Builders of large model aircraft, helicopters and cars need a digital position servo with metal gears. It must hold control surfaces and steering against hard loads and drop into the standard servo bay. A pulse from the receiver sets an angle, and the servo turns its output to that angle and holds it while powered. Pushrods hook on with M3 ball studs, 10 to 20 mm from the output axis. Work is intermittent, in dry air with vibration.

The maker turns small metal parts, cuts gears, moulds plastics and assembles boards. Its smallest reamer is 2 mm, and its hobs cannot cut teeth as fine as the output spline's.

**What it must fit**
- Bay opening 41.2 x 20.5 mm, notched at one end for the lead.
- Four screws with 4.5 mm grommets, on 49.5 x 10 mm.
- Output axis on the long centreline, 10.05 mm from the middle of the screw pattern, toward the lead.
- 25-tooth servo spline, 5.9 mm across, with an M3 screw.
- Receiver pins: three, 0.64 mm square, 2.54 mm apart.

| Target | Value |
|---|---|
| Yearly volume | 30,000 |
| Stall torque at 6 V | 1.03 N m |
| Working torque, intermittent | 0.34 N m |
| Speed, unloaded, 6 V | 316 deg/s |
| Running power | 3.6 W |
| Peak current from receiver | 2 A at most |
| Travel | 90 deg each side of neutral, with fixed ends |
| Mass | 55 g at most |
| Depth below mounting plane | 31 mm at most |
| Height above it, with arm and screw | 23 mm at most |
| Air temperature | -20 to +60 C |
| Factory cost | 14 euros at most |

**Design reasoning**

**What the loads and the bay demand**

At stall, a pushrod 10 mm from the axis pulls with 1.03 N m / 0.01 m = 103 N. The output shaft must carry that pull sideways as well as the torque. The opening allows a body about 20 mm wide, so with walls of about 1 mm no gear can be much over 17 mm across.

**From motor to output**

1. **Motor: brushed, iron core, 17 x 19 mm, standing upright.** A coreless motor would answer faster, but it costs more, and the 14 euro aim rules it out. Lying down, the motor would need a bevel or crown stage. Upright, it fills the width at the end away from the output. It gives 7.4 mN m at 1.6 A and runs free at 12,400 rpm.

2. **Ratio: 231:1.** Power and speed pull it opposite ways.
   - 3.6 W at 6 V is 0.6 A. With about 0.1 A lost to friction and electronics, 0.5 A gives 2.3 mN m. At an assumed 65% efficiency, 0.34 N m needs 0.34 / (0.0023 x 0.65) = 227:1.
   - 316 deg/s is 52.7 rpm, which allows at most 12,400 / 52.7 = 235:1 without friction. Friction takes nearly all of the 0.1 A and slows the motor by about 0.1 / 1.6 = 6%. That leaves 221:1, so no ratio meets both, and 231:1 favours power and stall torque.

3. **Four spur stages on three axes.** The last stage needs module 0.5 for strength, and its 33-tooth wheel is already 17.3 mm across. That stage gives 3.3:1 and leaves 70:1. Two stages of 8.4:1 would need 84-tooth wheels, 25 mm across at module 0.3. Three stages of 5, 4 and 3.5 fit. The drive goes from the motor to the centre pin, back over the motor, to the centre pin again, and then to the output. Gear 2 is a bell over the tower in which the motor pinion turns.

4. **Teeth grow with the load.** Worked back from the output without losses, the tangential forces at stall are 3, 12, 45 and 125 N, so the wheels are 1, 1.4, 2.2 and 4.5 mm wide. Wheels 1 and 2 are brass and wheel 3 is 42CrMo4 steel. Pinions 1 and 2 are 42CrMo4, and pinion 3 is case-hardened 16MnCr5. Positive profile shift keeps the 10- and 12-tooth pinions strong at the root.

5. **Gear pins: 2 mm hardened needle rollers.** The smallest reamer sets the size. The pinions still keep at least 0.5 mm between bore and tooth root. Even with both mesh forces on gear 3, 138 and 49 N, added up at the middle of the centre pin's 10.9 mm free length, it bends to 187 x 10.9 / 4 / 0.785 = 650 MPa, well under the 1,500 MPa or more at which hardened bearing steel yields.

**Holding the output against a sideways pull**

6. **Two 6 x 10 x 2.5 mm ball bearings, 10.5 mm apart.** One sits under the cover's boss. The other sits inside the output gear's hub, on a post of the deck. With the pull at the arm's mid-thickness, the upper bearing takes 103 x 17.75 / 10.5 = 174 N from the link and 39 N from the mesh, 214 N in all. The lower takes 170 N at worst. Their static rating is 218 N. Side by side in the boss, they would load the upper one with 402 N from the link alone.

7. **Output gear: 7075-T6.** In steel its 1.1 cm3 would weigh about 5.5 g more and take the servo, with its arm, past 55 g. The turning rings are a push fit, and the gear floats 0.2 mm endways, so the case screws never load the balls.

8. **Stops: a 2 mm hardened dowel in the gear meets two shoulders in the cover.** At 6 mm radius, stall torque gives 172 N there. Only 0.5 mm of metal lies between the hole and the tooth roots, so the dowel is a light press, about 0.01 mm, with retaining compound.

**Knowing the angle**

9. **A 5 kilohm potentiometer on the output axis.** It hangs under the deck, and its shaft rises through the bearing post. A plain slot on its blade would need clearance, which the control loop would see as play. An acetal fork is sprung on to the blade instead: its 1.4 mm gap closes on 1.5 mm. Its hold after creep is to be tested.

**Case and electronics**

10. **Three mouldings in PA6-GF30.** An aluminium middle would shed heat better, but it needs machining and is about twice as dense, so cost and mass decide against it. The middle case carries the deck, tower, post and motor seat in one piece, which ties the three axes together. Six pads on its lip press 0.02 mm into the gear cover to take out the play between them. Mouldings vary by more, so the pads need more grip, set from the first shots.

11. **One board under the motor.** It carries a controller, a 3.3 V regulator and a bridge of four 5 A MOSFETs. A comparator cuts each pulse at 2 A, which also covers sudden reversals. After 3 s above 1 A, the current is held to 0.5 A to spare the winding in a jam. The board's parts aren't in the model yet.

12. **Lead.** A three-wire ribbon leaves 4 mm above the underside through a soft strain relief. The notch in the bottom cover squeezes its neck by 0.3 mm. Three thin wires run from the board to the potentiometer, with a service loop.

**Making 30,000 a year**

- *Case parts and arm:* injection moulded, with draft on the standing walls. The volume pays for the moulds.
- *Drive fork:* moulded acetal. *Strain relief:* moulded TPE.
- *Wheels:* turned, broached and hobbed. *Pinions 1 to 3:* turned, reamed and hobbed, with the end turned down to stub teeth that carry the torque into the wheel. *Motor pinion:* turned and hobbed brass.
- *Output gear:* turned, milled and hobbed. The spline is too fine for the hobs, so its straight V grooves are broached from outside. They run out into a 5.2 mm neck, below their 5.35 mm root.
- *Pin bushes:* turned and knurled brass, three of them.
- *Label:* die-cut PET. *Board:* FR4, with its parts placed and reflowed.
- *Bought:* motor, potentiometer, bearings, needle rollers, dowel, screws, and lead with plug.

**Assembly, from the deck outward**

1. Press the pinions into their wheels, the motor pinion on to its shaft, the dowel and fork into the output gear, and the bushes into deck and cover. Press the upper bearing into the cover.
2. Thread the lead through its strain relief, and solder it and the potentiometer's three wires to the board on the bench.
3. Screw in the potentiometer. Glue in the motor; a peg of the deck enters its face and takes its torque.
4. Lay the board on its ribs and solder the motor's two tags.
5. Slide gear 1 sideways under the tower's cap, then set both pins and the lower bearing.
6. Add gear 2. Set the potentiometer to its middle and fit the output gear with its dowel toward the lead, then gear 3, all greased.
7. Fit the gear cover and trim the neutral at the test pads.
8. Close the bottom cover with four 2 x 30 mm screws from below, and stick on the label. The arm and its screw are packed loose.

For service, taking off the bottom cover opens the board's test pads. Its four screws also hold the gear cover, which must be kept pressed on meanwhile.

**Check against the brief**

| Target | Verdict |
|---|---|
| 30,000 a year | Processes chosen for it; capacity not costed |
| Stall 1.03 N m | At 1.5 A, 6.9 mN m x 231 x 0.65 = 1.04 N m; efficiency to be tested. The upper bearing's rating is missed with a ball above the arm at 10 mm; its running after such stalls to be tested |
| Working 0.34 N m | A third of stall; heating to be tested |
| 316 deg/s | Missed by the sum: 322 deg/s from the motor's free speed, before gear drag, but about 322 x 0.94 = 302 with friction; to be tested |
| 3.6 W | To be tested |
| 2 A | 1.5 A at stall, cut at 2 A; to be tested, since the cut depends on the firmware |
| Travel | Met: stops at 95 deg each way; a full-speed hit on them to be worked out |
| Mass | Not shown: 49 g, about 52 g with the arm, its screw and the plug, leaves 3 g for the lead's wires and the board's parts, which have no mass in the model; to be weighed |
| Depth below plane | Met: 28.1 mm of 31 |
| Height above plane | Met: 20.7 mm of 23, over the arm's screw head |
| Bay, screws, axis, receiver pins | Met: body 40.7 x 20 mm in 41.2 x 20.5; 4.5 mm holes on 49.5 x 10 mm; axis at 10.05 mm; sockets 2.54 mm apart. Your notch must pass the 7.4 mm strain relief |
| Spline | 25 teeth, 5.9 mm; fit with bought arms to be tested |
| M3 ball studs | 2.7 mm arm holes at 10, 15 and 20 mm; the studs' hold in them to be tested |
| -20 to +60 C | To be tested, with vibration |
| 14 euros | Not costed; served by the iron-core motor, moulded case and bought rollers |

**Weak spots still open**

- The upper bearing has 2% in hand at stall, and only with the pull at the arm's mid-thickness. Each millimetre higher adds 103 / 10.5 = 10 N, so a ball that stands above the arm, 10 mm out, takes the bearing past its static rating. A wider bearing would not pass the stop shoulders, which have to reach the dowel's middle at 6 mm radius. For slow turning, where faint dents in the races do little harm, handbooks allow twice the static rating, 436 N; the upper bearing reaches that with the ball (436 - 214) / 10 = 22 mm above mid-thickness. The lower bearing's 170 N grows as fast. Shocks void that allowance, so the bearings must stand further apart, in the height still free, or have a higher rating. Before release, both must be shown to turn freely after repeated stalls under vibration, with the ball studs in place.
- The output gear's flanks reach an estimated 845 MPa at stall, the onset of yield. That is the price of aluminium, and it leaves no margin: the wheel must be made wider. Wheel 2's brass reaches about 670 MPa, past its own onset near 520 MPa, and must become steel.
- The last mesh has 0.07 mm of backlash, about 0.5 deg at the output. The earlier ones add about 0.2 deg.
- The moulded bearing seats vary by 0.05 mm, as much as their nominal grip, so a ring can sit loose. The grip must be raised or the rings glued.
- There is no holding brake and no seal; the brief needs neither. The firmware is still to be written.

The model that follows has the 12,400 rpm motor. We will not release it until the changes above are made, the firmware is written, the bearings and the other open points have passed their tests and you have answered two questions. Is about 0.7 deg of play at the arm little enough? Is about 302 deg/s fast enough, or may the servo draw about 3.7 W for a motor wound 5% faster? That should give 302 x 1.05 = 317 deg/s, to be tested. Its current must then be cut lower, to keep stall at 1.03 N m and spare the output gear's flanks.

design.py (build123d, millimetres) builds the pieces and their assembly, and ends with product, the parts list, where each made piece names the folder of its shop programs. Its other words: bodies: what moves as one, the first standing still; joins: how the copies of a body hold; joints: a tree, each at 0 in the pose drawn; stops: copies that meet at the end of a range; couples: gears, screws, belts and cables; cables: drawn only; order: each copy with the way it comes from, and how far; show: about six seconds of the product at work; beside: lies by the product; yearly: how many are made in a year; spec: the ratings, loads, sizes and flows of such a product; drives: what moves each axis; tolerances: datums, sizes and fits that matter, by piece. Part 1 of 2:

FILE: design.py
"""Standard-size digital servo with metal gears and two ball bearings."""
from math import acos, copysign, cos, degrees, pi, radians, sin, tan

from build123d import *


YEARLY = 30000

# ---- Case. z = 0 is its underside, +x the cable end.
CASE_L, CASE_W, CASE_H = 40.7, 20, 39.4
CORNER_R, EDGE_R, ROOF_EDGE_R, LEAD_IN = 0.8, 0.25, 0.15, 0.3
DRAFT, SHUT_DRAFT = 0.6, 3.5
WALL, SHOULDER_WALL, INSIDE_R, POST_BLEND_R = 1.2, 1.1, 0.3, 0.4
LOWER_SEAM, UPPER_SEAM = 5.5, 26
SEAM_BEVEL = 0.12
LIP_T, LIP_H, LIP_PLAY = 0.85, 0.8, 0.06  # stepped seams
REGISTER_L, REGISTER_GRIP = 3, 0.02  # six pads on the upper lip press into the gear cover, and leave it no play
DECK_Z, DECK_T = 25.4, 1.4  # the floor of the gear room lies a little under the seam
SCREW_X, SCREW_Y, SCREW_SEAT = 17.8, 7.5, 1.4
SCREW_D, SCREW_L, SCREW_HEAD_D, SCREW_HEAD_H = 2, 30, 3.4, 1.2
SCREW_PITCH, SCREW_THREAD_L = 0.8, 8
SCREW_POINT_D, SCREW_POINT_L = 1.4, 0.6
SCREW_HOLE, SCREW_PILOT, PILOT_LEAD, SCREW_ROOM = 2.2, 1.7, 0.4, 0.5
SCREW_SPOTS = [(sx * SCREW_X, sy * SCREW_Y) for sx in (-1, 1) for sy in (-1, 1)]
PILOT_TOPS = {-SCREW_X: 33.9, SCREW_X: 36.3}  # the pilot holes core the posts up to the roof

# Mounting tabs, for the standard servo bay: holes on 49.5 x 10
TAB_SPAN, TAB_W, TAB_Z, TAB_T, TAB_R = 54.7, 17.8, 28.1, 2.5, 0.7
MOUNT_X, MOUNT_Y, MOUNT_D, MOUNT_SLOT, MOUNT_TIP_R = 49.5, 10, 4.5, 2.6, 0.3
RIB_L, RIB_W, RIB_H, TAB_BLEND_R = 4, 1.9, 0.8, 0.3

# Roof of the gear cover
SHOULDER_Z, SHOULDER_FROM, SHOULDER_TO = 38.8, -2, 16.7
FRONT_Z, REAR_Z = 34.7, 36.2
ROOF_W, ROOF_FRONT, ROOF_REAR, ROOF_REAR_LEAN = 17.6, -14.5, 18.5, 17
NOSE_PLAN_R, NOSE_R, NOSE_RUN, NOSE_FOOT = 33, 12, 3.7, 34.4
LABEL_X, LABEL_L, LABEL_W, LABEL_DEPTH = -7.3, 10.7, 15.7, 0.3
LABEL_T, LABEL_MARGIN, LABEL_R = 0.15, 0.2, 0.4
WAVE_X, WAVE_RISE, WAVE_END, WAVE_W, WAVE_DEPTH = -0.7, 1.2, 7.4, 1.1, 0.4
BOSS_FOOT_D, BOSS_TOP_D, BOSS_Z, STEP_D, STEP_Z = 14.7, 11.2, 41.1, 10.4, 41.5
SHAFT_HOLE = 6.2

# Bottom cover
HEEL_H, HEEL_IN, BASE_R = 3.2, 0.7, 1
NOTCH_R = 1.9
BASE_ROOM_L, BASE_KNEE, BASE_SCREW_HOLE = 37.4, 3.4, 2.3
BASE_LIP_END, BASE_LIP_GAP, BASE_LIP_ROOT = 15.5, 8.6, 0.1  # its lips leave gaps for the motor and the board's ribs

# ---- Gear train, 231:1. Each stage: module, pinion's teeth, wheel's teeth, profile shift (+ pinion, - wheel), pressure angle
STAGES = [(0.3, 10, 50, 0.4, 20), (0.3, 12, 48, 0.3, 20), (0.4, 10, 35, 0.25, 25), (0.5, 10, 33, 0.2, 25)]
PINION_BACKLASH, WHEEL_BACKLASH = 0.02, 0.05  # with the play on the pins, each mesh bears centres 0.1 too close or too far
ROOT_RISE = {20: 0.25, 25: 0.18}  # height of the root's rounding in modules, by pressure angle
PINIONS = [(m, small, shift, angle, PINION_BACKLASH) for m, small, large, shift, angle in STAGES]  # motor pinion, pinions 1 to 3
WHEELS = [(m, large, -shift, angle, WHEEL_BACKLASH) for m, small, large, shift, angle in STAGES]  # wheels 1 to 3, output gear
CENTRES = [m * (small + large) / 2 for m, small, large, shift, angle in STAGES]
OUTPUT_X = CASE_L / 2 - 10.3
CENTRE_X = OUTPUT_X - CENTRES[3]
MOTOR_X = CENTRE_X - CENTRES[0]
TRAVEL = 95  # from neutral to each stop; the controller uses 90

# Heights. Each gear is drawn down on its thrust face and may rise by END_FLOAT; it then still passes the one above by GEAR_GAP
END_FLOAT, GEAR_GAP, DECK_BUSH_PROUD = 0.2, 0.3, 0.3
STOREY = END_FLOAT + GEAR_GAP
WHEEL_T, OUTPUT_T, OUTPUT_Z = {1: 1, 2: 1.4, 3: 2.2}, 4.5, 29.2
WHEEL_Z = {1: DECK_Z + DECK_BUSH_PROUD, 2: DECK_Z + DECK_BUSH_PROUD + WHEEL_T[1] + STOREY, 3: OUTPUT_Z + OUTPUT_T + STOREY}
THIRD_GEAR_Z, GEARS_TOP = WHEEL_Z[2] + WHEEL_T[2] + STOREY, WHEEL_Z[3] + WHEEL_T[3]
BELL_H = WHEEL_Z[3] - STOREY - WHEEL_Z[2]
PINION_L = {1: THIRD_GEAR_Z - WHEEL_Z[1] - WHEEL_T[1], 2: WHEEL_T[3] + STOREY, 3: WHEEL_Z[3] - THIRD_GEAR_Z}

# Compound gears: the pinion's end is turned down to stub teeth, and pressed into a broached wheel
STUB_D = {1: 3.8, 2: 4.4, 3: 5.3}
STUB_PILOT = {1: 3.4, 2: 3.6, 3: 4.4}
STUB_GRIP, TOOTH_EDGE = {1: 0.03, 2: 0.07, 3: 0.015}, 0.2  # the stub teeth carry the torque; gears 1 and 3 grip lightly, so that their bores stay free on the pin
BELL_D, BELL_BORE, BELL_WEB = 9.6, 8, 1.6
STUB_L = {1: WHEEL_T[1], 2: BELL_WEB, 3: WHEEL_T[3]}
GEAR_BORE = 2.03
BREAK = 0.1  # on turned edges
MOTOR_PINION_Z, MOTOR_PINION_L, MOTOR_PINION_BORE = 25.2, 2.2, 1.45  # on the knurl of the motor's shaft, which is drawn plain

# Gear pins are needle rollers to DIN 5402; 2 mm, the size of the smallest reamer
PIN_D, CENTRE_PIN_L, SHORT_PIN_L, PIN_EDGE = 2, 13.8, 7.8, 0.25
BUSH_D, BUSH_L, BUSH_BORE, BUSH_BOSS_D, BUSH_PROUD, BUSH_EDGE = 3.5, 1.6, 2.01, 5.6, 0.2, 0.2
BUSH_GRIP = 0.06  # the bushes are knurled, and drawn plain
DECK_BUSH_Z, COVER_BUSH_Z = WHEEL_Z[1] - BUSH_L, GEARS_TOP + END_FLOAT
PIN_TOP = DECK_BUSH_Z + CENTRE_PIN_L

# Two MR106 ball bearings (bore, outside, width), as far apart as the case allows
# At stall the last mesh gives 138 N, and a link on the horn's innermost hole 103 N: at worst 170 N on the lower and 214 N on the upper, of a static 218 N.
BEARING, LOWER_BEARING_Z, UPPER_BEARING_Z = (6, 10, 2.5), WHEEL_Z[2], 37.7
RING_SHARE, CAGE_IN, CAGE_GAP = 0.3, 0.15, 0.1
HOUSING_D, RELIEF_D, RELIEF_H, HOUSING_RELIEF_H = 12.4, 8.8, 0.3, 0.2  # the reliefs clear the inner rings
SEAT_GRIP = 0.05  # the rings that stand are pressed into and on to the nylon, whose give takes up the mould's scatter
SEAT_PLAY = 0.01  # those that turn are a push fit on the turned output gear (g6, G6), so that the case screws never load the balls
JOURNAL_D, RECESS_D = BEARING[0] - SEAT_PLAY, BEARING[1] + SEAT_PLAY
POST_TOP, HOUSING_Z = LOWER_BEARING_Z + BEARING[2], UPPER_BEARING_Z - LEAD_IN

# Output gear; its own z = 0 is the underside of the hub that holds the lower bearing
HUB_D, HUB_H = 12.4, OUTPUT_Z - LOWER_BEARING_Z
COLLAR_D, NECK_D, NECK_TOP, NECK_RISE = 6.5, 5.2, 41, 0.5
SPLINE_TEETH, SPLINE_D, SPLINE_ROOT_D, SPLINE_ANGLE, SPLINE_FLOOR = 25, 5.9, 5.35, 90, 0.07  # the 25-tooth servo spline, with straight V flanks
SPLINE_TOP, SPLINE_BEVEL = 45.3, 0.5
HORN_THREAD, HORN_PITCH, HORN_THREAD_L, HORN_DRILL, HORN_DRILL_L, HORN_MOUTH_D = 3, 0.5, 5.8, 2.5, 7.2, 3.8
STOP_R, STOP_PIN_D, STOP_PIN_L, STOP_PIN_DEPTH = 6, 2, 6, 3
# The stop pin is a p6 dowel in a hole reamed H6, with a drop of retaining compound: a light press, which spares the web between it and the tooth roots
STOP_PIN_GRIP, STOP_DRILL, STOP_SUMP = 0.01, 1.85, 0.5  # the drill goes deeper than the reamer
STOP_PIN_Z = OUTPUT_Z + OUTPUT_T - STOP_PIN_DEPTH
STOP_Z, STOP_T, STOP_INNER = OUTPUT_Z + OUTPUT_T + STOREY, 2.6, 5.2  # shoulders in the cover, which the upper bearing passes

# Drive insert: an acetal fork, pressed into an oblong pocket of the output gear
# Its jaws are sprung on to the potentiometer's blade with 3 N each, so the feedback has no play; their funnel finds a blade that is 20 degrees off.
POCKET_L, POCKET_W, INSERT_H, INSERT_WALL, INSERT_GRIP = 5.2, 3.8, 5.2, 1.1, 0.06
POCKET_DRILL, POCKET_SUMP = 3.5, 0.5  # the pocket's starting hole goes deeper, and clears the insert's gate
JAW_L, JAW_W, JAW_T, JAW_ROOM, JAW_GAP, JAW_MOUTH, JAW_FUNNEL, JAW_PAD = 3.1, 2.8, 0.8, 1.7, 1.4, 2.2, 0.45, 0.2
INSERT_Z = POST_TOP + RELIEF_H

# ---- Inside of the case
CHAMBER_L, CHAMBER_W, CHAMBER_POST_R = 38.5, 17.9, 1.8
BAY_L, BAY_W, BAY_POST_R = 38.2, 17.5, 2.15
CRADLE_D, CRADLE_Z, CRADLE_FROM = 19.6, 9, 1.5
MOTOR_RING_D, MOTOR_SEAT_D, POT_RING_D, POT_SEAT_D = 9.5, 5.03, 13.2, 11.12
TOWER_D, TOWER_TOP, TOWER_CEILING, TOWER_WINDOW = 7.5, WHEEL_Z[2] + BELL_H - BELL_WEB, 28.9, 1.1
POST_D, POST_BORE, POST_DECK_T = 7, 3.2, 2.2  # the deck is thicker under the post, which carries the last mesh

# Motor
MOTOR_D, MOTOR_L, MOTOR_Z, MOTOR_CAP_L = 17, 19, 23.5, 2.5
MOTOR_BOSS_D, MOTOR_BOSS_H, MOTOR_TAIL_D, MOTOR_TAIL_H, MOTOR_SHAFT_D = 5, 1.4, 4, 1, 1.5
MOTOR_TAG_Y, MOTOR_TAG_W, MOTOR_TAG_T, MOTOR_TAG_L = 5.4, 1.2, 0.3, 2.2
KEY_X, KEY_D, KEY_HOLE, KEY_DEPTH = -6, 1.5, 1.6, 1  # a peg of the deck in the one hole of the motor's face: it goes in one way, and the peg takes its torque
ROTOR_D, ROTOR_L, ROTOR_Z, ROTOR_SLOT, MAGNET_D, CAN_T, CAN_EDGE = 11.6, 10, 2.5, 1.2, 12.1, 0.6, 0.5
RUN_PLAY, END_PLAY = 0.04, 0.1  # inside the bought units

# Potentiometer
POT_D, POT_H, POT_SEAT_H, POT_SHAFT_D = 11, 4.8, 2.8, 3
POT_EAR_R, POT_EAR_ANGLE, POT_EAR_W, POT_EAR_T = 8.2, 145, 4.2, 1
POT_LUG_L, POT_LUGS = 2, [(OUTPUT_X + k * 2.5, -3.5) for k in (-1, 0, 1)]
POT_SCREW_L, POT_BOSS_D = 6, 4
POT_WALL, POT_ROOM_TOP, POT_WIPER_D, POT_LUG_W, POT_LUG_T = 1, 2.5, 8.6, 1, 0.3
POT_BLADE_T, POT_BLADE_L = 1.5, 1.9  # the output gear is 0.9 down on its bearing before the jaws reach the blade
DECK_UNDER = DECK_Z - DECK_T
POT_TOP = DECK_Z - POST_DECK_T
POT_Z = POT_TOP - POT_H
POT_EAR = (POT_EAR_R * cos(radians(POT_EAR_ANGLE)), POT_EAR_R * sin(radians(POT_EAR_ANGLE)))

# Control board: it lies with its parts and test pads downward, so its own y is the case's -y
BOARD_L, BOARD_W, BOARD_T, BOARD_R, BOARD_Z = 30, 15.2, 0.8, 1, 3.3
BOARD_TAIL_HOLE, BOARD_TAG_HOLE, BOARD_LEAD_HOLE, BOARD_WIRE_HOLE = 4.3, 1.7, 0.9, 0.6
LEAD_PAD_X, LEAD_PAD_PITCH = 6.7, 2.2
LEAD_PADS = [(LEAD_PAD_X, k * LEAD_PAD_PITCH) for k in (1, 0, -1)]  # ground, supply, signal
POT_PADS = [(OUTPUT_X + k * 1.7, -6.2) for k in (-1, 0, 1)]  # 3.3 V, wiper, ground
MOTOR_PADS = [(MOTOR_X, side * MOTOR_TAG_Y) for side in (1, -1)]
SEAT_RIB_XS, SEAT_RIB_T, SEAT_RIB_Y, BOARD_PLAY = (0.5, 12.6), 1, 6.8, 0.1  # four ribs of the middle case set its height and guide its edges
LEDGE_R, LEDGE_GAP = 3.7, 0.2  # ledges round the bottom cover's screw posts catch its corners in a knock, and never clamp it

# Strain relief and lead
LEAD_Z, WIRE_D, POT_WIRE_D = 4, 1.3, 0.8
GRIP_W, GRIP_H, GRIP_SQUEEZE = 5.6, 3, 0.3  # the notch in the case wall squeezes the neck on to the ribbon
FLANGE_W, FLANGE_H, FLANGE_L = 7, 4.4, 1
COLLAR_W, COLLAR_H, COLLAR_L = 7.4, 5, 1.7
SLEEVE_ROOT, SLEEVE_TIP, SLEEVE_L, RELIEF_R = (6.4, 4), (5.2, 2.6), 5, 0.8
LEAD_ARCH_R = 4  # inside, the lead arches over the board's end and down into its holes
LOOP_R, LOOP_Y = 2.4, 2.5  # service loop of the potentiometer's wires
COIL_X, COIL_R, LEAD_BEND_R, LEAD_CLIMB = 33.6, 5.4, 4.1, 78
COIL_YS = (-0.6, -4.4, -9.2, -14.4, -17, -20.2, -23, -26, -29, -32, -35, -38, -41, -44)  # at each half turn
PLUG_L, PLUG_W, PLUG_T, PLUG_PITCH = 14, 7.8, 2.6, 2.54  # three-way servo socket, 2.54 pitch
PLUG_COLLAR_L, PLUG_COLLAR_W, PLUG_COLLAR_T = 3.4, 8.8, 3.8
PLUG_FRONT, PLUG_MOUTH, PLUG_FUNNEL, PLUG_KEY, LATCH_X, LATCH_L, LATCH_W = 0.8, 1, 0.3, 0.5, 8, 2.4, 1.3
CONTACT_W, CONTACT_L, CONTACT_PIN, CONTACT_DEPTH = 1.7, 10, 0.64, 7
PLUG_X, PLUG_Y, PLUG_Z = 52, COIL_YS[-1], PLUG_COLLAR_T / 2
CONTACT_X = PLUG_X + PLUG_L - PLUG_FRONT - CONTACT_L

# Horn: fitted, its top stands 47.4 above the underside of the case
HORN_TOP, HORN_T, HORN_HUB_D, HORN_ROOT_D, HORN_TIP_D = 47.4, 2.4, 8.8, 14, 10
HORN_HOLES, HORN_HOLE_D, HORN_TIP_X, HORN_DRAFT = (10, 15, 20), 2.7, 19, 1
HORN_GRIP = 0.015  # its socket is this tight all round, so it pushes on without shake
HORN_WELL_D, HORN_WELL_H, HORN_SCREW_HOLE, HORN_SCREW_L = 6.2, 1, 3.2, 6
HORN_SCREW_HEAD_D, HORN_SCREW_HEAD_H = 5.6, 2.4
HORN_SPOT, HORN_SCREW_SPOT = (8, 20), (20, 32)
HORN_SOCKET_H = 3.4  # its hub stays 0.4 clear of the cover
HORN_H = HORN_TOP - SPLINE_TOP + HORN_SOCKET_H

UP = (Align.CENTER, Align.CENTER, Align.MIN)


def lean(height, angle=DRAFT):
    """How far a drafted wall moves over that height."""
    return height * tan(radians(angle))


SKIRT_L, SKIRT_W = (size - 2 * lean(TAB_Z - UPPER_SEAM) for size in (CASE_L, CASE_W))
BASE_L, BASE_W = (size - 2 * lean(TAB_Z - LOWER_SEAM) for size in (CASE_L, CASE_W))


def polar(r, angle):
    return r * cos(angle), r * sin(angle)


def peg(d, z0, z1, draft=DRAFT):
    """A round boss or core pin on the z axis: d across at z0, and drafted toward z1."""
    with BuildPart() as pin:
        with BuildSketch(Plane.XZ):
            Polygon((0, z0), (d / 2, z0), (d / 2 - lean(abs(z1 - z0), draft), z1), (0, z1), align=None)
        revolve(axis=Axis.Z)
    return pin.part


def drafted(outline, z0, z1, angle=DRAFT):
    """An outline at z0, extruded to z1 with its walls leaning in by the angle."""
    base = Plane((0, 0, z0), z_dir=(0, 0, z1 - z0))
    with BuildPart() as prisms:
        for patch in outline.faces():
            with BuildPart() as prism:
                extrude(patch.moved(Location((0, 0, z0))), amount=abs(z1 - z0), dir=base.z_dir)
                draft([face for face in prism.faces() if abs(face.normal_at().Z) < 0.5], base, angle)
    return prisms.part


def rounded(length, width, radius, at=((0, 0),)):
    with BuildSketch() as plan:
        with Locations(*at):
            RectangleRounded(length, width, radius)
    return plan.sketch


def corners(radius):
    """Four patches that reach from outside the case's corners to that radius round each screw."""
    return rounded(4 * radius, 4 * radius, radius, [(x + copysign(radius, x), y + copysign(radius, y)) for x, y in SCREW_SPOTS])


def turned(profile):
    """The solid of a half section, given as (diameter, z)."""
    with BuildPart() as blank:
        with BuildSketch(Plane.XZ):
            Polygon(*[(d / 2, z) for d, z in profile], align=None)
        revolve(axis=Axis.Z)
    return blank.part


def drilled(d, z0, z1):
    """A blind hole on the z axis, with the point of a 140 degree drill beyond z1."""
    return turned([(0, z0), (d, z0), (d, z1), (0, z1 + copysign(lean(d / 2, 20), z1 - z0))])


def room_outline(length, width, post_r):
    """The inside of the case in plan, with a screw post in each corner."""
    with BuildSketch() as room:
        Rectangle(length, width)
        add(corners(post_r), mode=Mode.SUBTRACT)
        fillet([v for v in room.vertices() if abs(v.X) > length / 2 - 0.01 or abs(v.Y) > width / 2 - 0.01], POST_BLEND_R)
    return room.sketch


# ---------------------------------------------------------------- teeth

def tip_d(gear):
    module, teeth, shift, *_ = gear
    return module * (teeth + 2 + 2 * shift)


def root_d(gear):
    module, teeth, shift, *_ = gear
    return module * (teeth - 2.5 + 2 * shift)


def half_tooth(gear, r):
    """Half the angle that an involute tooth takes up at radius r."""
    module, teeth, shift, angle, backlash = gear
    at_pitch = radians(angle)
    here = acos(min(module * teeth / 2 * cos(at_pitch) / r, 1))
    return (pi / 2 + 2 * shift * tan(at_pitch) - backlash / module) / teeth + tan(at_pitch) - at_pitch - tan(here) + here


def toothed(gear):
    """Involute teeth with round roots; one tooth points along +x."""
    module, teeth, shift, angle, backlash = gear
    root, tip = root_d(gear) / 2, tip_d(gear) / 2
    foot = max(module * teeth / 2 * cos(radians(angle)), root + ROOT_RISE[angle] * module)
    flank = [(r, half_tooth(gear, r)) for r in (foot + (tip - foot) * f for f in (0, 0.15, 0.4, 0.7, 1))]
    pitch = 2 * pi / teeth
    with BuildSketch() as outline:
        with BuildLine():
            for at in (k * pitch for k in range(teeth)):
                rising, falling = ([polar(r, at + side * half) for r, half in flank] for side in (-1, 1))
                Spline(*rising)
                ThreePointArc(rising[-1], polar(tip, at), falling[-1])
                Spline(*falling[::-1])
                ThreePointArc(falling[0], polar(root, at + pitch / 2), polar(foot, at + pitch - flank[0][1]))
        make_face()
    return outline.sketch


def tooth_edge(d, z, edge):
    """What a chamfer takes off the tips of diameter d at height z; a positive edge at the lower end, a negative one at the upper."""
    return turned([(d - 2 * abs(edge), z), (d + 2 * abs(edge), z), (d + 2 * abs(edge), z + 2 * edge)])


def spline_corners(grip=0):
    """Corners of the spline's section, whose flanks are moved in by grip; a groove lies along +x."""
    root, tip, slope = SPLINE_ROOT_D / 2 - grip, SPLINE_D / 2 - grip, tan(radians(SPLINE_ANGLE / 2))
    floor = SPLINE_FLOOR / 2 + grip * tan(radians(45 - SPLINE_ANGLE / 4))
    mouth = floor + (tip - root) * slope
    groove = [(tip, -mouth), (root, -floor), (root, floor), (tip, mouth)]
    return [polar(r, 2 * pi * k / SPLINE_TEETH + aside / r) for k in range(SPLINE_TEETH) for r, aside in groove]


def serration(n, crest):
    """Corners of the hole in wheel n for its pinion's stub teeth, whose middles reach to the radius crest. A gap of the pinion points along +x."""
    gear, pitch = PINIONS[n], 2 * pi / PINIONS[n][1]
    inner, outer = STUB_PILOT[n] / 2, (STUB_D[n] - STUB_GRIP[n]) / 2
    flank = [(r, half_tooth(gear, r)) for r in (inner, (inner + outer) / 2, outer)]
    tooth = [(r, -half) for r, half in flank] + [(crest, 0)] + [(r, half) for r, half in flank[::-1]]
    return [polar(r, (k + 0.5) * pitch + angle) for k in range(gear[1]) for r, angle in tooth]


# ---------------------------------------------------------------- case

def shoulder_outline(inset=0):
    """The gear cover from the side, without its raised roof."""
    with BuildSketch() as side:
        Polygon((-CASE_L / 2, LOWER_SEAM), (CASE_L / 2, LOWER_SEAM), (CASE_L / 2, REAR_Z), (SHOULDER_TO, SHOULDER_Z),
                (SHOULDER_FROM, SHOULDER_Z), (-CASE_L / 2, FRONT_Z), align=None)
        if inset:
            offset(amount=-inset, kind=Kind.INTERSECTION)
    return side.sketch


def raised_roof(inset=0):
    """The raised middle of the roof: a nose that is curved both ways, and a leaning rear face."""
    top, foot, pivot = CASE_H - inset, NOSE_FOOT - inset, ROOF_FRONT + NOSE_PLAN_R
    nose_top, nose_foot = ROOF_FRONT + inset / 2, ROOF_FRONT - NOSE_RUN + inset
    rear = ROOF_REAR - inset
    with BuildPart() as roof:
        with BuildSketch(Plane.XZ):
            with BuildLine():
                Polyline((nose_top, top), (pivot, top), (pivot, foot), (nose_foot, foot))
                RadiusArc((nose_foot, foot), (nose_top, top), NOSE_R - inset)
            make_face()
        revolve(axis=Axis((pivot, 0, 0), (0, 0, 1)))
        roof.part = roof.part.rotate(Axis((pivot, 0, 0), (0, 0, 1)), 180)
        add(drafted(rounded(CASE_L + 2, ROOF_W - 2 * inset + 2 * lean(top - foot), EDGE_R), foot, top), mode=Mode.INTERSECT)
        with BuildSketch(Plane.XZ):
            Polygon((rear, top), (rear + lean(top - foot, ROOF_REAR_LEAN), foot), (CASE_L, foot), (CASE_L, top), align=None)
        extrude(amount=CASE_W, both=True, mode=Mode.SUBTRACT)
        fillet([edge for edge in roof.edges() if edge.center().Z > foot + 0.1], ROOF_EDGE_R)
    return roof.part


def wave_groove():
    """The groove across the roof: two crests toward the boss, and straight ends."""
    blend = WAVE_END / 6
    with BuildSketch() as groove:
        with BuildLine():
            for side in (-1, 1):
                Line((WAVE_X, side * CASE_W / 2), (WAVE_X, side * WAVE_END))
                rise = TangentArc((WAVE_X, side * WAVE_END), (WAVE_X + WAVE_RISE / 3, side * (WAVE_END - blend)), tangent=(0, -side))
                crest = TangentArc(rise @ 1, (WAVE_X + WAVE_RISE / 3, side * blend), tangent=rise % 1)
                TangentArc(crest @ 1, (WAVE_X, 0), tangent=crest % 1)
            offset(amount=WAVE_W / 2)
        make_face()
    return groove.sketch


def mounting_tabs():
    """Both tabs as one plate, with open holes and a low rib."""
    with BuildSketch() as plan:
        RectangleRounded(TAB_SPAN, TAB_W, TAB_R)
        with GridLocations(MOUNT_X, MOUNT_Y, 2, 2):
            Circle(MOUNT_D / 2, mode=Mode.SUBTRACT)
        with GridLocations(TAB_SPAN, MOUNT_Y, 2, 2):
            Rectangle(TAB_SPAN - MOUNT_X, MOUNT_SLOT, mode=Mode.SUBTRACT)
        fillet([v for v in plan.vertices() if abs(abs(abs(v.Y) - MOUNT_Y / 2) - MOUNT_SLOT / 2) < 0.01], MOUNT_TIP_R)
    with BuildSketch() as rib:
        SlotOverall(CASE_L + 2 * RIB_L, RIB_W)
    with BuildPart() as tabs:
        add(drafted(plan.sketch, TAB_Z, TAB_Z + TAB_T))
        fillet(tabs.edges().group_by(Axis.Z)[-1], ROOF_EDGE_R)
        add(drafted(rib.sketch, TAB_Z + TAB_T, TAB_Z + TAB_T + RIB_H, SHUT_DRAFT))
        fillet(tabs.edges().group_by(Axis.Z)[-1], MOUNT_TIP_R)
        # blends from the tab and from the rib up into the end wall
        for height, half_width in ((TAB_T, TAB_W / 2 - EDGE_R), (TAB_T + RIB_H, RIB_W / 2 - 1.5 * MOUNT_TIP_R)):
            wall, z, r = CASE_L / 2 - lean(height + 2 * TAB_BLEND_R), TAB_Z + height, TAB_BLEND_R
            with BuildSketch(Plane.XZ):
                with BuildLine():
                    Polyline((wall, z + r), (wall - r, z + r), (wall - r, z - r), (wall + r, z - r), (wall + r, z))
                    TangentArc((wall + r, z), (wall, z + r), tangent=(-1, 0))
                make_face()
                mirror(about=Plane.YZ)
            extrude(amount=half_width, both=True)
    return tabs.part


def gear_chamber():
    """The room under the gear cover, less the two ribs that the stop pin meets."""
    with BuildSketch() as stops:
        for side in (-1, 1):
            with Locations(Location((OUTPUT_X, 0), side * TRAVEL)):
                with Locations((STOP_INNER, side * ((STOP_PIN_D + STOP_T) / 2 + lean(STOP_PIN_Z + STOP_PIN_L - STOP_Z)))):
                    Rectangle(CASE_W / 2 - STOP_INNER, STOP_T, align=(Align.MIN, Align.CENTER))
    with BuildPart() as room:
        with BuildSketch(Plane.XZ):
            add(shoulder_outline(SHOULDER_WALL))
        extrude(amount=CASE_W, both=True)
        add(raised_roof(WALL))
        add(drafted(room_outline(CHAMBER_L, CHAMBER_W, CHAMBER_POST_R), UPPER_SEAM, CASE_H), mode=Mode.INTERSECT)
        add(drafted(stops.sketch, STOP_Z, CASE_H, -DRAFT), mode=Mode.SUBTRACT)
    return room.part


def make_gear_cover():
    with BuildPart() as cover:
        # walls, sloping shoulders, raised roof and tabs
        add(drafted(rounded(CASE_L, CASE_W, CORNER_R), TAB_Z, CASE_H))
        with BuildSketch(Plane.XZ):
            add(shoulder_outline())
        extrude(amount=CASE_W, both=True, mode=Mode.INTERSECT)
        rim = [edge for edge in cover.edges() if edge.bounding_box().min.Z > FRONT_Z - 0.1]
        fillet([edge for edge in rim if abs(edge.center().Y) > 1 or abs(edge.center().X) > SCREW_X], EDGE_R)
        add(raised_roof())
        add(drafted(rounded(CASE_L, CASE_W, CORNER_R), TAB_Z, UPPER_SEAM))
        chamfer(cover.edges().group_by(Axis.Z)[0], SEAM_BEVEL)
        add(mounting_tabs())
        # stepped boss, label recess and wavy groove
        with Locations((OUTPUT_X, 0, 0)):
            add(turned([(0, CASE_H), (BOSS_FOOT_D, CASE_H), (BOSS_TOP_D, BOSS_Z), (STEP_D, BOSS_Z), (STEP_D - 2 * SEAM_BEVEL, STEP_Z), (0, STEP_Z)]))
        with BuildSketch(Plane.XY.offset(CASE_H)):
            add(rounded(LABEL_L, LABEL_W, EDGE_R, [(LABEL_X, 0)]))
        extrude(amount=-LABEL_DEPTH, mode=Mode.SUBTRACT)
        with BuildSketch(Plane.XY.offset(CASE_H)):
            add(wave_groove())
        extrude(amount=-WAVE_DEPTH, mode=Mode.SUBTRACT)
        # gear chamber, with the bearing's housing and two bush bosses
        add(gear_chamber(), mode=Mode.SUBTRACT)
        with Locations((CENTRE_X, 0, 0), (MOTOR_X, 0, 0)):
            add(peg(BUSH_BOSS_D, CASE_H - WALL, COVER_BUSH_Z + BUSH_PROUD))
            add(peg(BUSH_D, COVER_BUSH_Z, COVER_BUSH_Z + BUSH_L, 0), mode=Mode.SUBTRACT)
        outside, seat = BEARING[1] - SEAT_GRIP, UPPER_BEARING_Z + BEARING[2]
        ceiling = seat + HOUSING_RELIEF_H
        with Locations((OUTPUT_X, 0, 0)):
            add(peg(HOUSING_D, CASE_H - WALL, HOUSING_Z))
            add(turned([(0, HOUSING_Z), (outside + 2 * LEAD_IN, HOUSING_Z), (outside, HOUSING_Z + LEAD_IN), (outside, seat), (0, seat)]), mode=Mode.SUBTRACT)
            add(peg(RELIEF_D, seat, ceiling, SHUT_DRAFT), mode=Mode.SUBTRACT)
            add(peg(SHAFT_HOLE, STEP_Z, ceiling, -2 * DRAFT), mode=Mode.SUBTRACT)
        # pilot holes of the case screws
        for x, y in SCREW_SPOTS:
            with Locations((x, y, 0)):
                add(peg(SCREW_PILOT, UPPER_SEAM, PILOT_TOPS[x]), mode=Mode.SUBTRACT)
                add(peg(SCREW_HOLE, UPPER_SEAM, UPPER_SEAM + PILOT_LEAD, 45), mode=Mode.SUBTRACT)
    return cover.part


def tower_core():
    """The motor's seat, a full ring through the deck, and above it the room in which the motor pinion turns."""
    top = MOTOR_SEAT_D - 2 * lean(TOWER_CEILING - DECK_Z, SHUT_DRAFT)
    return turned([(0, MOTOR_Z), (MOTOR_SEAT_D + 2 * SEAM_BEVEL, MOTOR_Z), (MOTOR_SEAT_D, MOTOR_Z + SEAM_BEVEL), (MOTOR_SEAT_D, DECK_Z), (top, TOWER_CEILING), (0, TOWER_CEILING)])


def tower():
    """Stands on the deck, open toward gear 1. Its cap carries the short pin, and gear 2 rests on it."""
    with BuildPart() as stand:
        add(peg(TOWER_D, DECK_Z, TOWER_TOP - BUSH_PROUD, SHUT_DRAFT))
        with BuildSketch(Plane.XZ):
            Polygon((TOWER_WINDOW, DECK_Z), (TOWER_D, DECK_Z), (TOWER_D, TOWER_TOP), (TOWER_WINDOW - lean(TOWER_TOP - DECK_Z), TOWER_TOP), align=None)
        extrude(amount=TOWER_D, both=True, mode=Mode.SUBTRACT)
        add(peg(MOTOR_SEAT_D - 2 * lean(TOWER_CEILING - DECK_Z, SHUT_DRAFT), TOWER_CEILING, TOWER_TOP, SHUT_DRAFT))
        add(peg(PIN_D, TOWER_TOP, PIN_TOP - SHORT_PIN_L, 0), mode=Mode.SUBTRACT)
    return stand.part


def bearing_post():
    """Stands on the deck and carries the lower bearing on a shoulder. It is relieved where wheel 1 passes."""
    seat = BEARING[0] + SEAT_GRIP
    with BuildPart() as post:
        add(turned([(0, DECK_Z), (POST_D + 2 * INSIDE_R, DECK_Z), (POST_D, DECK_Z + INSIDE_R), (POST_D - 2 * lean(LOWER_BEARING_Z - DECK_Z), LOWER_BEARING_Z),
                    (seat, LOWER_BEARING_Z), (seat, POST_TOP - LEAD_IN), (seat - 2 * LEAD_IN, POST_TOP), (0, POST_TOP)]))
        with Locations((CENTRE_X - OUTPUT_X, 0, 0)):
            add(peg(tip_d(WHEELS[0]) + 2 * GEAR_GAP, DECK_Z, POST_TOP, -DRAFT), mode=Mode.SUBTRACT)
    return post.part


def inside_lip():
    return room_outline(CHAMBER_L - 2 * LIP_T, CHAMBER_W - 2 * LIP_T, CHAMBER_POST_R + LIP_T)


def register_pad():
    """On the lip, facing +x, with the gear cover's inner face at x = 0."""
    top, back = UPPER_SEAM + LIP_H, -LIP_T / 2
    with BuildPart() as pad:
        with BuildSketch(Plane.XZ):
            Polygon((back, UPPER_SEAM), (REGISTER_GRIP, UPPER_SEAM), (REGISTER_GRIP, top - LEAD_IN), (REGISTER_GRIP - LEAD_IN, top), (back, top), align=None)
        extrude(amount=REGISTER_L / 2, both=True)
    return pad.part


def seat_ribs():
    """A pair of ribs on the side walls, at x = 0. They end below the rim in a step for the board, with a guide for its edge."""
    seat, tip, edge, outer = BOARD_Z + BOARD_T, BOARD_Z, BOARD_W / 2 + BOARD_PLAY, BAY_W / 2 - BOARD_PLAY
    root = SEAT_RIB_T + 2 * lean(DECK_UNDER - tip)
    with BuildPart() as ribs:
        with BuildSketch(Plane.YZ):
            Polygon((SEAT_RIB_Y - lean(DECK_UNDER - seat), DECK_UNDER), (SEAT_RIB_Y, seat), (edge, seat), (edge + lean(seat - tip, SHUT_DRAFT), tip), (outer - lean(LOWER_SEAM - tip), tip),
                    (outer, LOWER_SEAM), (outer + WALL / 2, LOWER_SEAM), (outer + WALL / 2, DECK_UNDER), align=None)
            mirror(about=Plane.YZ)
        extrude(amount=root, both=True)
        with BuildSketch(Plane.XZ):
            Polygon((-SEAT_RIB_T / 2, tip), (SEAT_RIB_T / 2, tip), (root / 2, DECK_UNDER), (-root / 2, DECK_UNDER), align=None)
        extrude(amount=CASE_W, both=True, mode=Mode.INTERSECT)
    return ribs.part


def electronics_bay():
    """The room under the deck, with the motor's cradle left standing across it."""
    with BuildPart() as cradle:
        add(peg(CRADLE_D, DECK_UNDER, CRADLE_Z))
        add(peg(BAY_W, LOWER_SEAM, DECK_UNDER), mode=Mode.SUBTRACT)
        split(bisect_by=Plane.YZ.offset(CRADLE_FROM), keep=Keep.TOP)
    with BuildPart() as bay:
        add(drafted(room_outline(BAY_L, BAY_W, BAY_POST_R), LOWER_SEAM, DECK_UNDER))
        fillet(bay.edges().group_by(Axis.Z)[-1], INSIDE_R)
        with Locations((MOTOR_X, 0, 0)):
            add(cradle.part, mode=Mode.SUBTRACT)
    return bay.part


def make_middle_case():
    with BuildPart() as case:
        add(drafted(rounded(SKIRT_L, SKIRT_W, CORNER_R), UPPER_SEAM, LOWER_SEAM))
        chamfer(case.edges().group_by(Axis.Z)[0], SEAM_BEVEL)
        # lip and pads that centre the gear cover; the deck is sunk inside them
        with BuildSketch(Plane.XY.offset(UPPER_SEAM)):
            add(room_outline(CHAMBER_L - 2 * LIP_PLAY, CHAMBER_W - 2 * LIP_PLAY, CHAMBER_POST_R + LIP_PLAY))
        extrude(amount=LIP_H)
        chamfer(case.faces().sort_by(Axis.Z)[-1].edges(), LEAD_IN)
        with BuildSketch(Plane.XY.offset(DECK_Z)):
            add(inside_lip())
        extrude(amount=UPPER_SEAM + LIP_H - DECK_Z, mode=Mode.SUBTRACT)
        with Locations(*[Location((x, side * CHAMBER_W / 2, 0), (0, 0, side * 90)) for x in (MOTOR_X, OUTPUT_X) for side in (-1, 1)], *PolarLocations(CHAMBER_L / 2, 2).locations):
            add(register_pad())
        add(electronics_bay(), mode=Mode.SUBTRACT)
        # ribs for the board; a web ties the rear pair to the potentiometer's seat
        with Locations(*[(x, 0, 0) for x in SEAT_RIB_XS]):
            add(seat_ribs())
        add(drafted(rounded(SEAT_RIB_T + LEAD_IN, BAY_W - WALL, INSIDE_R, [(SEAT_RIB_XS[1], 0)]), DECK_UNDER, POT_TOP - POT_SEAT_H))
        # tower over the motor pinion; under it the motor's seat and key
        with Locations((MOTOR_X, 0, 0)):
            add(tower())
            add(peg(MOTOR_RING_D, DECK_UNDER, MOTOR_Z))
            add(tower_core(), mode=Mode.SUBTRACT)
            with Locations((KEY_X, 0, 0)):
                end = MOTOR_Z - KEY_DEPTH
                add(turned([(0, end), (KEY_D - 2 * LEAD_IN, end), (KEY_D, end + LEAD_IN), (KEY_D, DECK_UNDER), (0, DECK_UNDER)]))
        # seat of the centre bush
        with Locations((CENTRE_X, 0, 0)):
            add(peg(BUSH_BOSS_D, DECK_UNDER, MOTOR_Z))
            add(peg(BUSH_D, DECK_Z, DECK_BUSH_Z, 0), mode=Mode.SUBTRACT)
        # post for the lower bearing; under it the potentiometer's seat and screw boss
        with Locations((OUTPUT_X, 0, 0)):
            add(bearing_post())
            add(peg(POT_RING_D, DECK_UNDER, POT_TOP - POT_SEAT_H))
            with Locations(POT_EAR):
                add(peg(POT_BOSS_D, DECK_UNDER, POT_Z + POT_EAR_T))
                add(peg(SCREW_PILOT, POT_Z + POT_EAR_T, POT_Z + POT_SCREW_L + SCREW_ROOM, 0), mode=Mode.SUBTRACT)
            add(peg(POT_SEAT_D, POT_TOP - POT_SEAT_H, POT_TOP), mode=Mode.SUBTRACT)
            add(peg(POST_BORE + 2 * lean(POST_TOP - POT_TOP), POT_TOP, POST_TOP), mode=Mode.SUBTRACT)
        with Locations(*SCREW_SPOTS):
            add(peg(SCREW_HOLE + 2 * lean(UPPER_SEAM - LOWER_SEAM), LOWER_SEAM, UPPER_SEAM), mode=Mode.SUBTRACT)
    return case.part


def base_room():
    """The room in the bottom cover, less the ledges for the board."""
    with BuildPart() as room:
        add(drafted(room_outline(BASE_ROOM_L, BAY_W, BAY_POST_R), LOWER_SEAM, WALL))
        with BuildSketch(Plane.YZ):
            half = BAY_W / 2
            Polygon((HEEL_IN - half, 0), (half - HEEL_IN, 0), (half, BASE_KNEE), (half, LOWER_SEAM), (-half, LOWER_SEAM), (-half, BASE_KNEE), align=None)
        extrude(amount=CASE_L, both=True, mode=Mode.INTERSECT)
        fillet(room.edges().group_by(Axis.Z)[0], INSIDE_R)
        add(drafted(corners(LEDGE_R), WALL, BOARD_Z - LEDGE_GAP), mode=Mode.SUBTRACT)
    return room.part


def cable_notch():
    """The notch in the bottom cover's end wall that takes the strain relief's neck."""
    with BuildPart() as notch:
        with BuildSketch(Plane.YZ.offset(BASE_ROOM_L / 2 - WALL)):
            add(grip_outline(LEAD_Z))
        extrude(amount=3 * WALL)
    return notch.part


def grip_outline(z, oversize=0):
    with BuildSketch() as grip:
        with Locations((0, z)):
            Trapezoid(GRIP_W + oversize, GRIP_H + oversize, 90 - SHUT_DRAFT, rotation=180)
    return grip.sketch


def make_bottom_cover():
    with BuildPart() as cover:
        add(drafted(rounded(BASE_L, BASE_W, BASE_R), LOWER_SEAM, HEEL_H))
        step = lean(LOWER_SEAM - HEEL_H)
        add(drafted(rounded(BASE_L - 2 * step, BASE_W - 2 * step, BASE_R - step), HEEL_H, 0, degrees(HEEL_IN / HEEL_H)))
        add(drafted(corners(NOTCH_R), 0, SCREW_SEAT), mode=Mode.SUBTRACT)
        add(base_room(), mode=Mode.SUBTRACT)
        # lips that enter the middle case between its screw posts
        outer, top = BAY_W / 2 - LIP_PLAY, LOWER_SEAM + LIP_H
        inner, root = outer - LIP_T, outer + BASE_LIP_ROOT
        gaps = [(MOTOR_X, BASE_LIP_GAP), *[(x, 2 * SEAT_RIB_T) for x in SEAT_RIB_XS]]
        ends = [-BASE_LIP_END, *[x + side * width / 2 for x, width in gaps for side in (-1, 1)], BASE_LIP_END]
        for x0, x1 in zip(ends[::2], ends[1::2]):
            for side in (-1, 1):
                with BuildSketch(Plane.YZ.offset(x0)):
                    Polygon(*[(side * y, z) for y, z in ((inner - lean(top - WALL), WALL), (outer, WALL), (root, HEEL_H), (root, LOWER_SEAM), (outer, LOWER_SEAM),
                                                          (outer, top - LEAD_IN), (outer - LEAD_IN, top), (inner, top))[::side]], align=None)
                extrude(amount=x1 - x0, dir=(1, 0, 0))
        with Locations(*SCREW_SPOTS):
            add(peg(BASE_SCREW_HOLE, LOWER_SEAM, SCREW_SEAT), mode=Mode.SUBTRACT)
        add(cable_notch(), mode=Mode.SUBTRACT)
    return cover.part


def make_label():
    with BuildPart() as label:
        with BuildSketch():
            RectangleRounded(LABEL_L - 2 * LABEL_MARGIN, LABEL_W - 2 * LABEL_MARGIN, LABEL_R)
        extrude(amount=LABEL_T)
    return label.part


def make_strain_relief():
    """Lies along x as in the case, with the lead's middle at z = 0."""
    inner, outer = BASE_ROOM_L / 2, BASE_L / 2 + LIP_PLAY
    with BuildPart() as relief:
        with BuildSketch(Plane.YZ.offset(inner)):
            RectangleRounded(FLANGE_W, FLANGE_H, RELIEF_R)
        extrude(amount=-FLANGE_L)
        with BuildSketch(Plane.YZ.offset(inner)):
            add(grip_outline(0, GRIP_SQUEEZE))
        extrude(amount=outer - inner)
        with BuildSketch(Plane.YZ.offset(outer)):
            RectangleRounded(COLLAR_W, COLLAR_H, RELIEF_R)
        extrude(amount=COLLAR_L)
        fillet(relief.edges().group_by(Axis.X)[-1], RELIEF_R / 2)
        for x, (width, height) in ((0, SLEEVE_ROOT), (SLEEVE_L, SLEEVE_TIP)):
            with BuildSketch(Plane.YZ.offset(outer + COLLAR_L + x)):
                RectangleRounded(width, height, RELIEF_R)
        loft()
        with BuildSketch(Plane.YZ):
            SlotOverall(3 * WIRE_D, WIRE_D)
        extrude(amount=CASE_L, mode=Mode.SUBTRACT)
    return relief.part


# ---------------------------------------------------------------- gear train

def ring_profile(outside, bore, height, edge=BREAK):
    """Half section of a ring with broken outer edges."""
    return [(bore, 0), (outside - 2 * edge, 0), (outside, edge), (outside, height - edge), (outside - 2 * edge, height), (bore, height)]


def make_motor_pinion():
    with BuildPart() as pinion:
        extrude(toothed(PINIONS[0]), amount=MOTOR_PINION_L)
        Cylinder(MOTOR_PINION_BORE / 2, MOTOR_PINION_L, align=UP, mode=Mode.SUBTRACT)
    return pinion.part


def pinion(n):
    """Full teeth from z = 0; above them the stub teeth that enter the wheel."""
    length = PINION_L[n] + STUB_L[n]
    with BuildPart() as gear:
        extrude(toothed(PINIONS[n]), amount=PINION_L[n])
        with BuildSketch(Plane.XY.offset(PINION_L[n])):
            add(toothed(PINIONS[n]))
            Circle(STUB_D[n] / 2, mode=Mode.INTERSECT)
        extrude(amount=STUB_L[n])
        Cylinder(GEAR_BORE / 2, length, align=UP, mode=Mode.SUBTRACT)
        # lead-ins: into the mesh below, into the wheel above
        add(tooth_edge(tip_d(PINIONS[n]), 0, TOOTH_EDGE), mode=Mode.SUBTRACT)
        add(tooth_edge(STUB_D[n], length, -BREAK), mode=Mode.SUBTRACT)
    return gear.part


def wheel(n):
    """Wheel n, on z = 0. Wheel 2 has a tall hollow hub that covers the tower; wheel 3 has lead-ins on its teeth."""
    with BuildPart() as gear:
        extrude(toothed(WHEELS[n - 1]), amount=WHEEL_T[n])
        if n == 3:
            for z, edge in ((0, TOOTH_EDGE), (WHEEL_T[n], -TOOTH_EDGE)):
                add(tooth_edge(tip_d(WHEELS[n - 1]), z, edge), mode=Mode.SUBTRACT)
        if n == 2:
            add(turned(ring_profile(BELL_D, 0, BELL_H, LEAD_IN)))
            Cylinder(BELL_BORE / 2, BELL_H - BELL_WEB, align=UP, mode=Mode.SUBTRACT)
        with BuildSketch():
            Polygon(*serration(n, STUB_D[n] / 2 + BREAK), align=None)
            Circle((STUB_D[n] - STUB_GRIP[n]) / 2, mode=Mode.INTERSECT)
            Circle(STUB_PILOT[n] / 2)
        extrude(amount=BELL_H, mode=Mode.SUBTRACT)
    return gear.part


def make_first_gear_wheel():
    return wheel(1)


def make_first_gear_pinion():
    return pinion(1)


def make_second_gear_wheel():
    return wheel(2)


def make_second_gear_pinion():
    return pinion(2)


def make_third_gear_wheel():
    return wheel(3)


def make_third_gear_pinion():
    return pinion(3)


def output_shaft_profile():
    """(diameter, z) up the output shaft, from the wheel's upper face to the top of the spline."""
    rising = [(COLLAR_D, OUTPUT_Z + OUTPUT_T), (COLLAR_D, UPPER_BEARING_Z - END_FLOAT), (JOURNAL_D, UPPER_BEARING_Z - END_FLOAT),
              (JOURNAL_D, UPPER_BEARING_Z + BEARING[2] - LEAD_IN), (NECK_D, UPPER_BEARING_Z + BEARING[2] + LEAD_IN), (NECK_D, NECK_TOP),
              (SPLINE_D, NECK_TOP + NECK_RISE), (SPLINE_D, SPLINE_TOP - SPLINE_BEVEL), (SPLINE_D - 2 * SPLINE_BEVEL, SPLINE_TOP)]
    return [(d, z - LOWER_BEARING_Z) for d, z in rising]


def make_output_gear():
    depth, face = BEARING[2], HUB_H + OUTPUT_T
    foot, top = NECK_TOP - LOWER_BEARING_Z, SPLINE_TOP - LOWER_BEARING_Z
    with BuildPart() as gear:
        add(turned([(0, 0), (HUB_D, 0), (HUB_D, face), *output_shaft_profile(), (0, top)]))
        with BuildSketch(Plane.XY.offset(HUB_H)):
            add(toothed(WHEELS[3]))
        extrude(amount=OUTPUT_T)
        for z, edge in ((HUB_H, TOOTH_EDGE), (face, -TOOTH_EDGE)):
            add(tooth_edge(tip_d(WHEELS[3]), z, edge), mode=Mode.SUBTRACT)
        # the spline's V grooves run out into the neck
        corner = spline_corners()
        with BuildSketch(Plane.XY.offset(foot)):
            with PolarLocations(0, SPLINE_TEETH):
                Polygon(*corner[:4], (SPLINE_D, corner[3][1]), (SPLINE_D, corner[0][1]), align=None)
        extrude(amount=top - foot, dir=(0, 0, 1), mode=Mode.SUBTRACT)
        # tapped hole for the horn's screw
        add(drilled(HORN_DRILL, top, top - HORN_DRILL_L), mode=Mode.SUBTRACT)
        add(turned([(0, top), (HORN_MOUTH_D, top), (HORN_THREAD, top - (HORN_MOUTH_D - HORN_THREAD) / 2), (HORN_THREAD, top - HORN_THREAD_L), (0, top - HORN_THREAD_L)]), mode=Mode.SUBTRACT)
        # bearing recess, the drive insert's pocket and the stop pin's hole
        add(turned([(0, 0), (RECESS_D + 2 * LEAD_IN, 0), (RECESS_D, LEAD_IN), (RECESS_D, depth), (RELIEF_D, depth), (RELIEF_D, depth + RELIEF_H), (0, depth + RELIEF_H)]), mode=Mode.SUBTRACT)
        with BuildSketch(Plane.XY.offset(depth + RELIEF_H)):
            SlotOverall(POCKET_L, POCKET_W)
        extrude(amount=INSERT_H, mode=Mode.SUBTRACT)
        add(drilled(POCKET_DRILL, depth, depth + RELIEF_H + INSERT_H + POCKET_SUMP), mode=Mode.SUBTRACT)
        with Locations((-STOP_R, 0, 0)):
            add(peg(STOP_DRILL, face, face - STOP_PIN_DEPTH - STOP_SUMP, 0), mode=Mode.SUBTRACT)
            add(peg(STOP_PIN_D, face, face - STOP_PIN_DEPTH, 0), mode=Mode.SUBTRACT)
    return gear.part

def make_drive_insert():
    """A plug, grooved to even walls, with two jaws. Their tips stand on z = 0, as moulded, before the blade spreads them."""
    room, outer = JAW_ROOM / 2, JAW_ROOM / 2 + JAW_T
    with BuildPart() as insert:
        with BuildSketch(Plane.XY.offset(JAW_L)):
            SlotOverall(POCKET_L + INSERT_GRIP, POCKET_W + INSERT_GRIP)
        extrude(amount=INSERT_H - JAW_L)
        chamfer(insert.edges().group_by(Axis.Z)[-1], LEAD_IN)
        with BuildSketch(Plane.XY.offset(INSERT_H)):
            Rectangle(2 * POCKET_L, POCKET_W - 2 * INSERT_WALL)
        extrude(amount=JAW_L + INSERT_WALL - INSERT_H, mode=Mode.SUBTRACT)
        with BuildSketch(Plane.YZ):
            Polygon((JAW_MOUTH / 2, 0), (outer, 0), (outer, JAW_L), (room - EDGE_R, JAW_L), (room, JAW_L - EDGE_R), (room, 2 * JAW_FUNNEL + JAW_PAD),
                    (JAW_GAP / 2, JAW_FUNNEL + JAW_PAD), (JAW_GAP / 2, JAW_FUNNEL), align=None)
            mirror(about=Plane.YZ)
        extrude(amount=JAW_W / 2, both=True)
    return insert.part


def make_pin_bush():
    with BuildPart() as bush:
        add(turned(ring_profile(BUSH_D + BUSH_GRIP, BUSH_BORE, BUSH_L, BUSH_EDGE)))
    return bush.part


def make_horn():
    """Lies on its flat outer face, hub upward."""
    with BuildSketch() as arm:
        Circle(HORN_ROOT_D / 2)
        with Locations((HORN_TIP_X, 0)):
            Circle(HORN_TIP_D / 2)
        make_hull()
    with BuildPart() as horn:
        add(drafted(arm.sketch, HORN_T, 0, HORN_DRAFT))
        add(peg(HORN_HUB_D, HORN_T, HORN_H, HORN_DRAFT))
        fillet(horn.faces().filter_by(Plane.XY).sort_by(Axis.Z)[1].inner_wires()[0].edges(), 2 * INSIDE_R)
        with BuildSketch(Plane.XY.offset(HORN_H)):
            Polygon(*spline_corners(HORN_GRIP), align=None)
        extrude(amount=-HORN_SOCKET_H, mode=Mode.SUBTRACT)
        add(peg(SPLINE_D + LEAD_IN, HORN_H, HORN_H - 2 * LEAD_IN, 45), mode=Mode.SUBTRACT)
        add(peg(HORN_WELL_D, 0, HORN_WELL_H, HORN_DRAFT), mode=Mode.SUBTRACT)
        add(peg(HORN_SCREW_HOLE, 0, HORN_H, 0), mode=Mode.SUBTRACT)
        with Locations(*[(x, 0, 0) for x in HORN_HOLES]):
            add(peg(HORN_HOLE_D, 0, HORN_T), mode=Mode.SUBTRACT)
    return horn.part


def make_control_board():
    with BuildPart() as board:
        with BuildSketch():
            RectangleRounded(BOARD_L, BOARD_W, BOARD_R)
            for spots, d in (([(MOTOR_X, 0)], BOARD_TAIL_HOLE), (MOTOR_PADS, BOARD_TAG_HOLE), (LEAD_PADS, BOARD_LEAD_HOLE), (POT_PADS, BOARD_WIRE_HOLE)):
                with Locations(*[(x, -y) for x, y in spots]):
                    Circle(d / 2, mode=Mode.SUBTRACT)
        extrude(amount=BOARD_T)
    return board.part


# ---------------------------------------------------------------- bought pieces

def pin(d, length):
    with BuildPart() as roller:
        add(turned(ring_profile(d, 0, length, PIN_EDGE)))
    return roller.part


def make_centre_pin():
    return pin(PIN_D, CENTRE_PIN_L)


def make_short_pin():
    return pin(PIN_D, SHORT_PIN_L)


def make_stop_pin():
    return pin(STOP_PIN_D + STOP_PIN_GRIP, STOP_PIN_L)


def bearing_ring(outer):
    """A ring of an open ball bearing. Balls and cage are a plain band on the outer ring"""
    bore, outside, width = BEARING
    race, lip = bore + RING_SHARE * (outside - bore), outside - RING_SHARE * (outside - bore)
    with BuildPart() as ring:
        if outer:
            gap = race + CAGE_GAP
            add(turned([(gap, CAGE_IN), (lip, CAGE_IN), *ring_profile(outside, lip, width), (lip, width - CAGE_IN), (gap, width - CAGE_IN)]))
        else:
            add(turned([(bore, BREAK), (bore + 2 * BREAK, 0), (race, 0), (race, width), (bore + 2 * BREAK, width), (bore, width - BREAK)]))
    return ring.part


def make_upper_bearing_outer_ring():
    return bearing_ring(True)


def make_upper_bearing_inner_ring():
    return bearing_ring(False)


def make_lower_bearing_outer_ring():
    return bearing_ring(True)


def make_lower_bearing_inner_ring():
    return bearing_ring(False)


def make_motor_can():
    """Can, magnets and brush cap. The front face lies on z = 0."""
    shaft, gap, inside = MOTOR_SHAFT_D + RUN_PLAY, MAGNET_D, MOTOR_D - 2 * CAN_T
    with BuildPart() as can:
        add(turned([(shaft, MOTOR_BOSS_H), (MOTOR_BOSS_D - 2 * LEAD_IN, MOTOR_BOSS_H), (MOTOR_BOSS_D, MOTOR_BOSS_H - LEAD_IN), (MOTOR_BOSS_D, 0),
                    (MOTOR_D - 2 * CAN_EDGE, 0), (MOTOR_D, -CAN_EDGE),
                    (MOTOR_D, -MOTOR_L), (MOTOR_TAIL_D, -MOTOR_L), (MOTOR_TAIL_D, -MOTOR_L - MOTOR_TAIL_H), (shaft, -MOTOR_L - MOTOR_TAIL_H),
                    (shaft, MOTOR_CAP_L - MOTOR_L), (inside, MOTOR_CAP_L - MOTOR_L), (inside, -ROTOR_Z - ROTOR_L), (gap, -ROTOR_Z - ROTOR_L),
                    (gap, -ROTOR_Z), (inside, -ROTOR_Z), (inside, -CAN_T), (shaft, -CAN_T)]))
        with Locations(*[(0, y, -MOTOR_L - MOTOR_TAG_L) for _, y in MOTOR_PADS]):
            Box(MOTOR_TAG_W, MOTOR_TAG_T, MOTOR_TAG_L, align=UP)
        with Locations((KEY_X, 0, -CAN_T)):
            Cylinder(KEY_HOLE / 2, CAN_T, align=UP, mode=Mode.SUBTRACT)
    return can.part


def make_motor_rotor():
    """Shaft, three-pole armature and commutator."""
    with BuildPart() as rotor:
        with BuildSketch(Plane.XY.offset(-ROTOR_Z)):
            Circle(ROTOR_D / 2)
            with PolarLocations(ROTOR_D / 2, 3):
                Rectangle(ROTOR_D / 3, ROTOR_SLOT, mode=Mode.SUBTRACT)
        extrude(amount=-ROTOR_L)
        add(peg(ROTOR_D / 3, -CAN_T - END_PLAY, MOTOR_CAP_L - MOTOR_L + END_PLAY, 0))
        add(peg(MOTOR_SHAFT_D, -MOTOR_L - MOTOR_TAIL_H, MOTOR_PINION_Z + MOTOR_PINION_L - MOTOR_Z, 0))
    return rotor.part


def make_potentiometer_body():
    """The back lies on z = 0, with an ear for its screw and three solder lugs."""
    with BuildPart() as body:
        add(turned(ring_profile(POT_D, 0, POT_H, LEAD_IN)))
        with BuildSketch():
            SlotCenterPoint((POT_EAR[0] / 2, POT_EAR[1] / 2), POT_EAR, POT_EAR_W)
            with Locations(POT_EAR):
                Circle(SCREW_HOLE / 2, mode=Mode.SUBTRACT)
        extrude(amount=POT_EAR_T)
        add(peg(POT_D - 2 * POT_WALL, POT_WALL, POT_ROOM_TOP, 0), mode=Mode.SUBTRACT)
        add(peg(POT_SHAFT_D + RUN_PLAY, POT_ROOM_TOP, POT_H, 0), mode=Mode.SUBTRACT)
        with Locations(*[(x - OUTPUT_X, y, -POT_LUG_L) for x, y in POT_LUGS]):
            Box(POT_LUG_W, POT_LUG_T, POT_LUG_L, align=UP)
    return body.part


def make_potentiometer_shaft():
    """Wiper disc and shaft; its end is a bevelled blade, which the drive insert grips."""
    flats = POST_TOP - POT_Z
    with BuildPart() as shaft:
        add(peg(POT_WIPER_D, POT_WALL + END_PLAY, POT_ROOM_TOP - END_PLAY, 0))
        add(peg(POT_SHAFT_D, POT_ROOM_TOP - END_PLAY, flats, 0))
        with BuildSketch(Plane.XY.offset(flats)):
            Circle(POT_SHAFT_D / 2)
            Rectangle(POT_SHAFT_D, POT_BLADE_T, mode=Mode.INTERSECT)
        extrude(amount=POT_BLADE_L)
        chamfer(shaft.edges().group_by(Axis.Z)[-1].filter_by(GeomType.LINE), LEAD_IN)
    return shaft.part
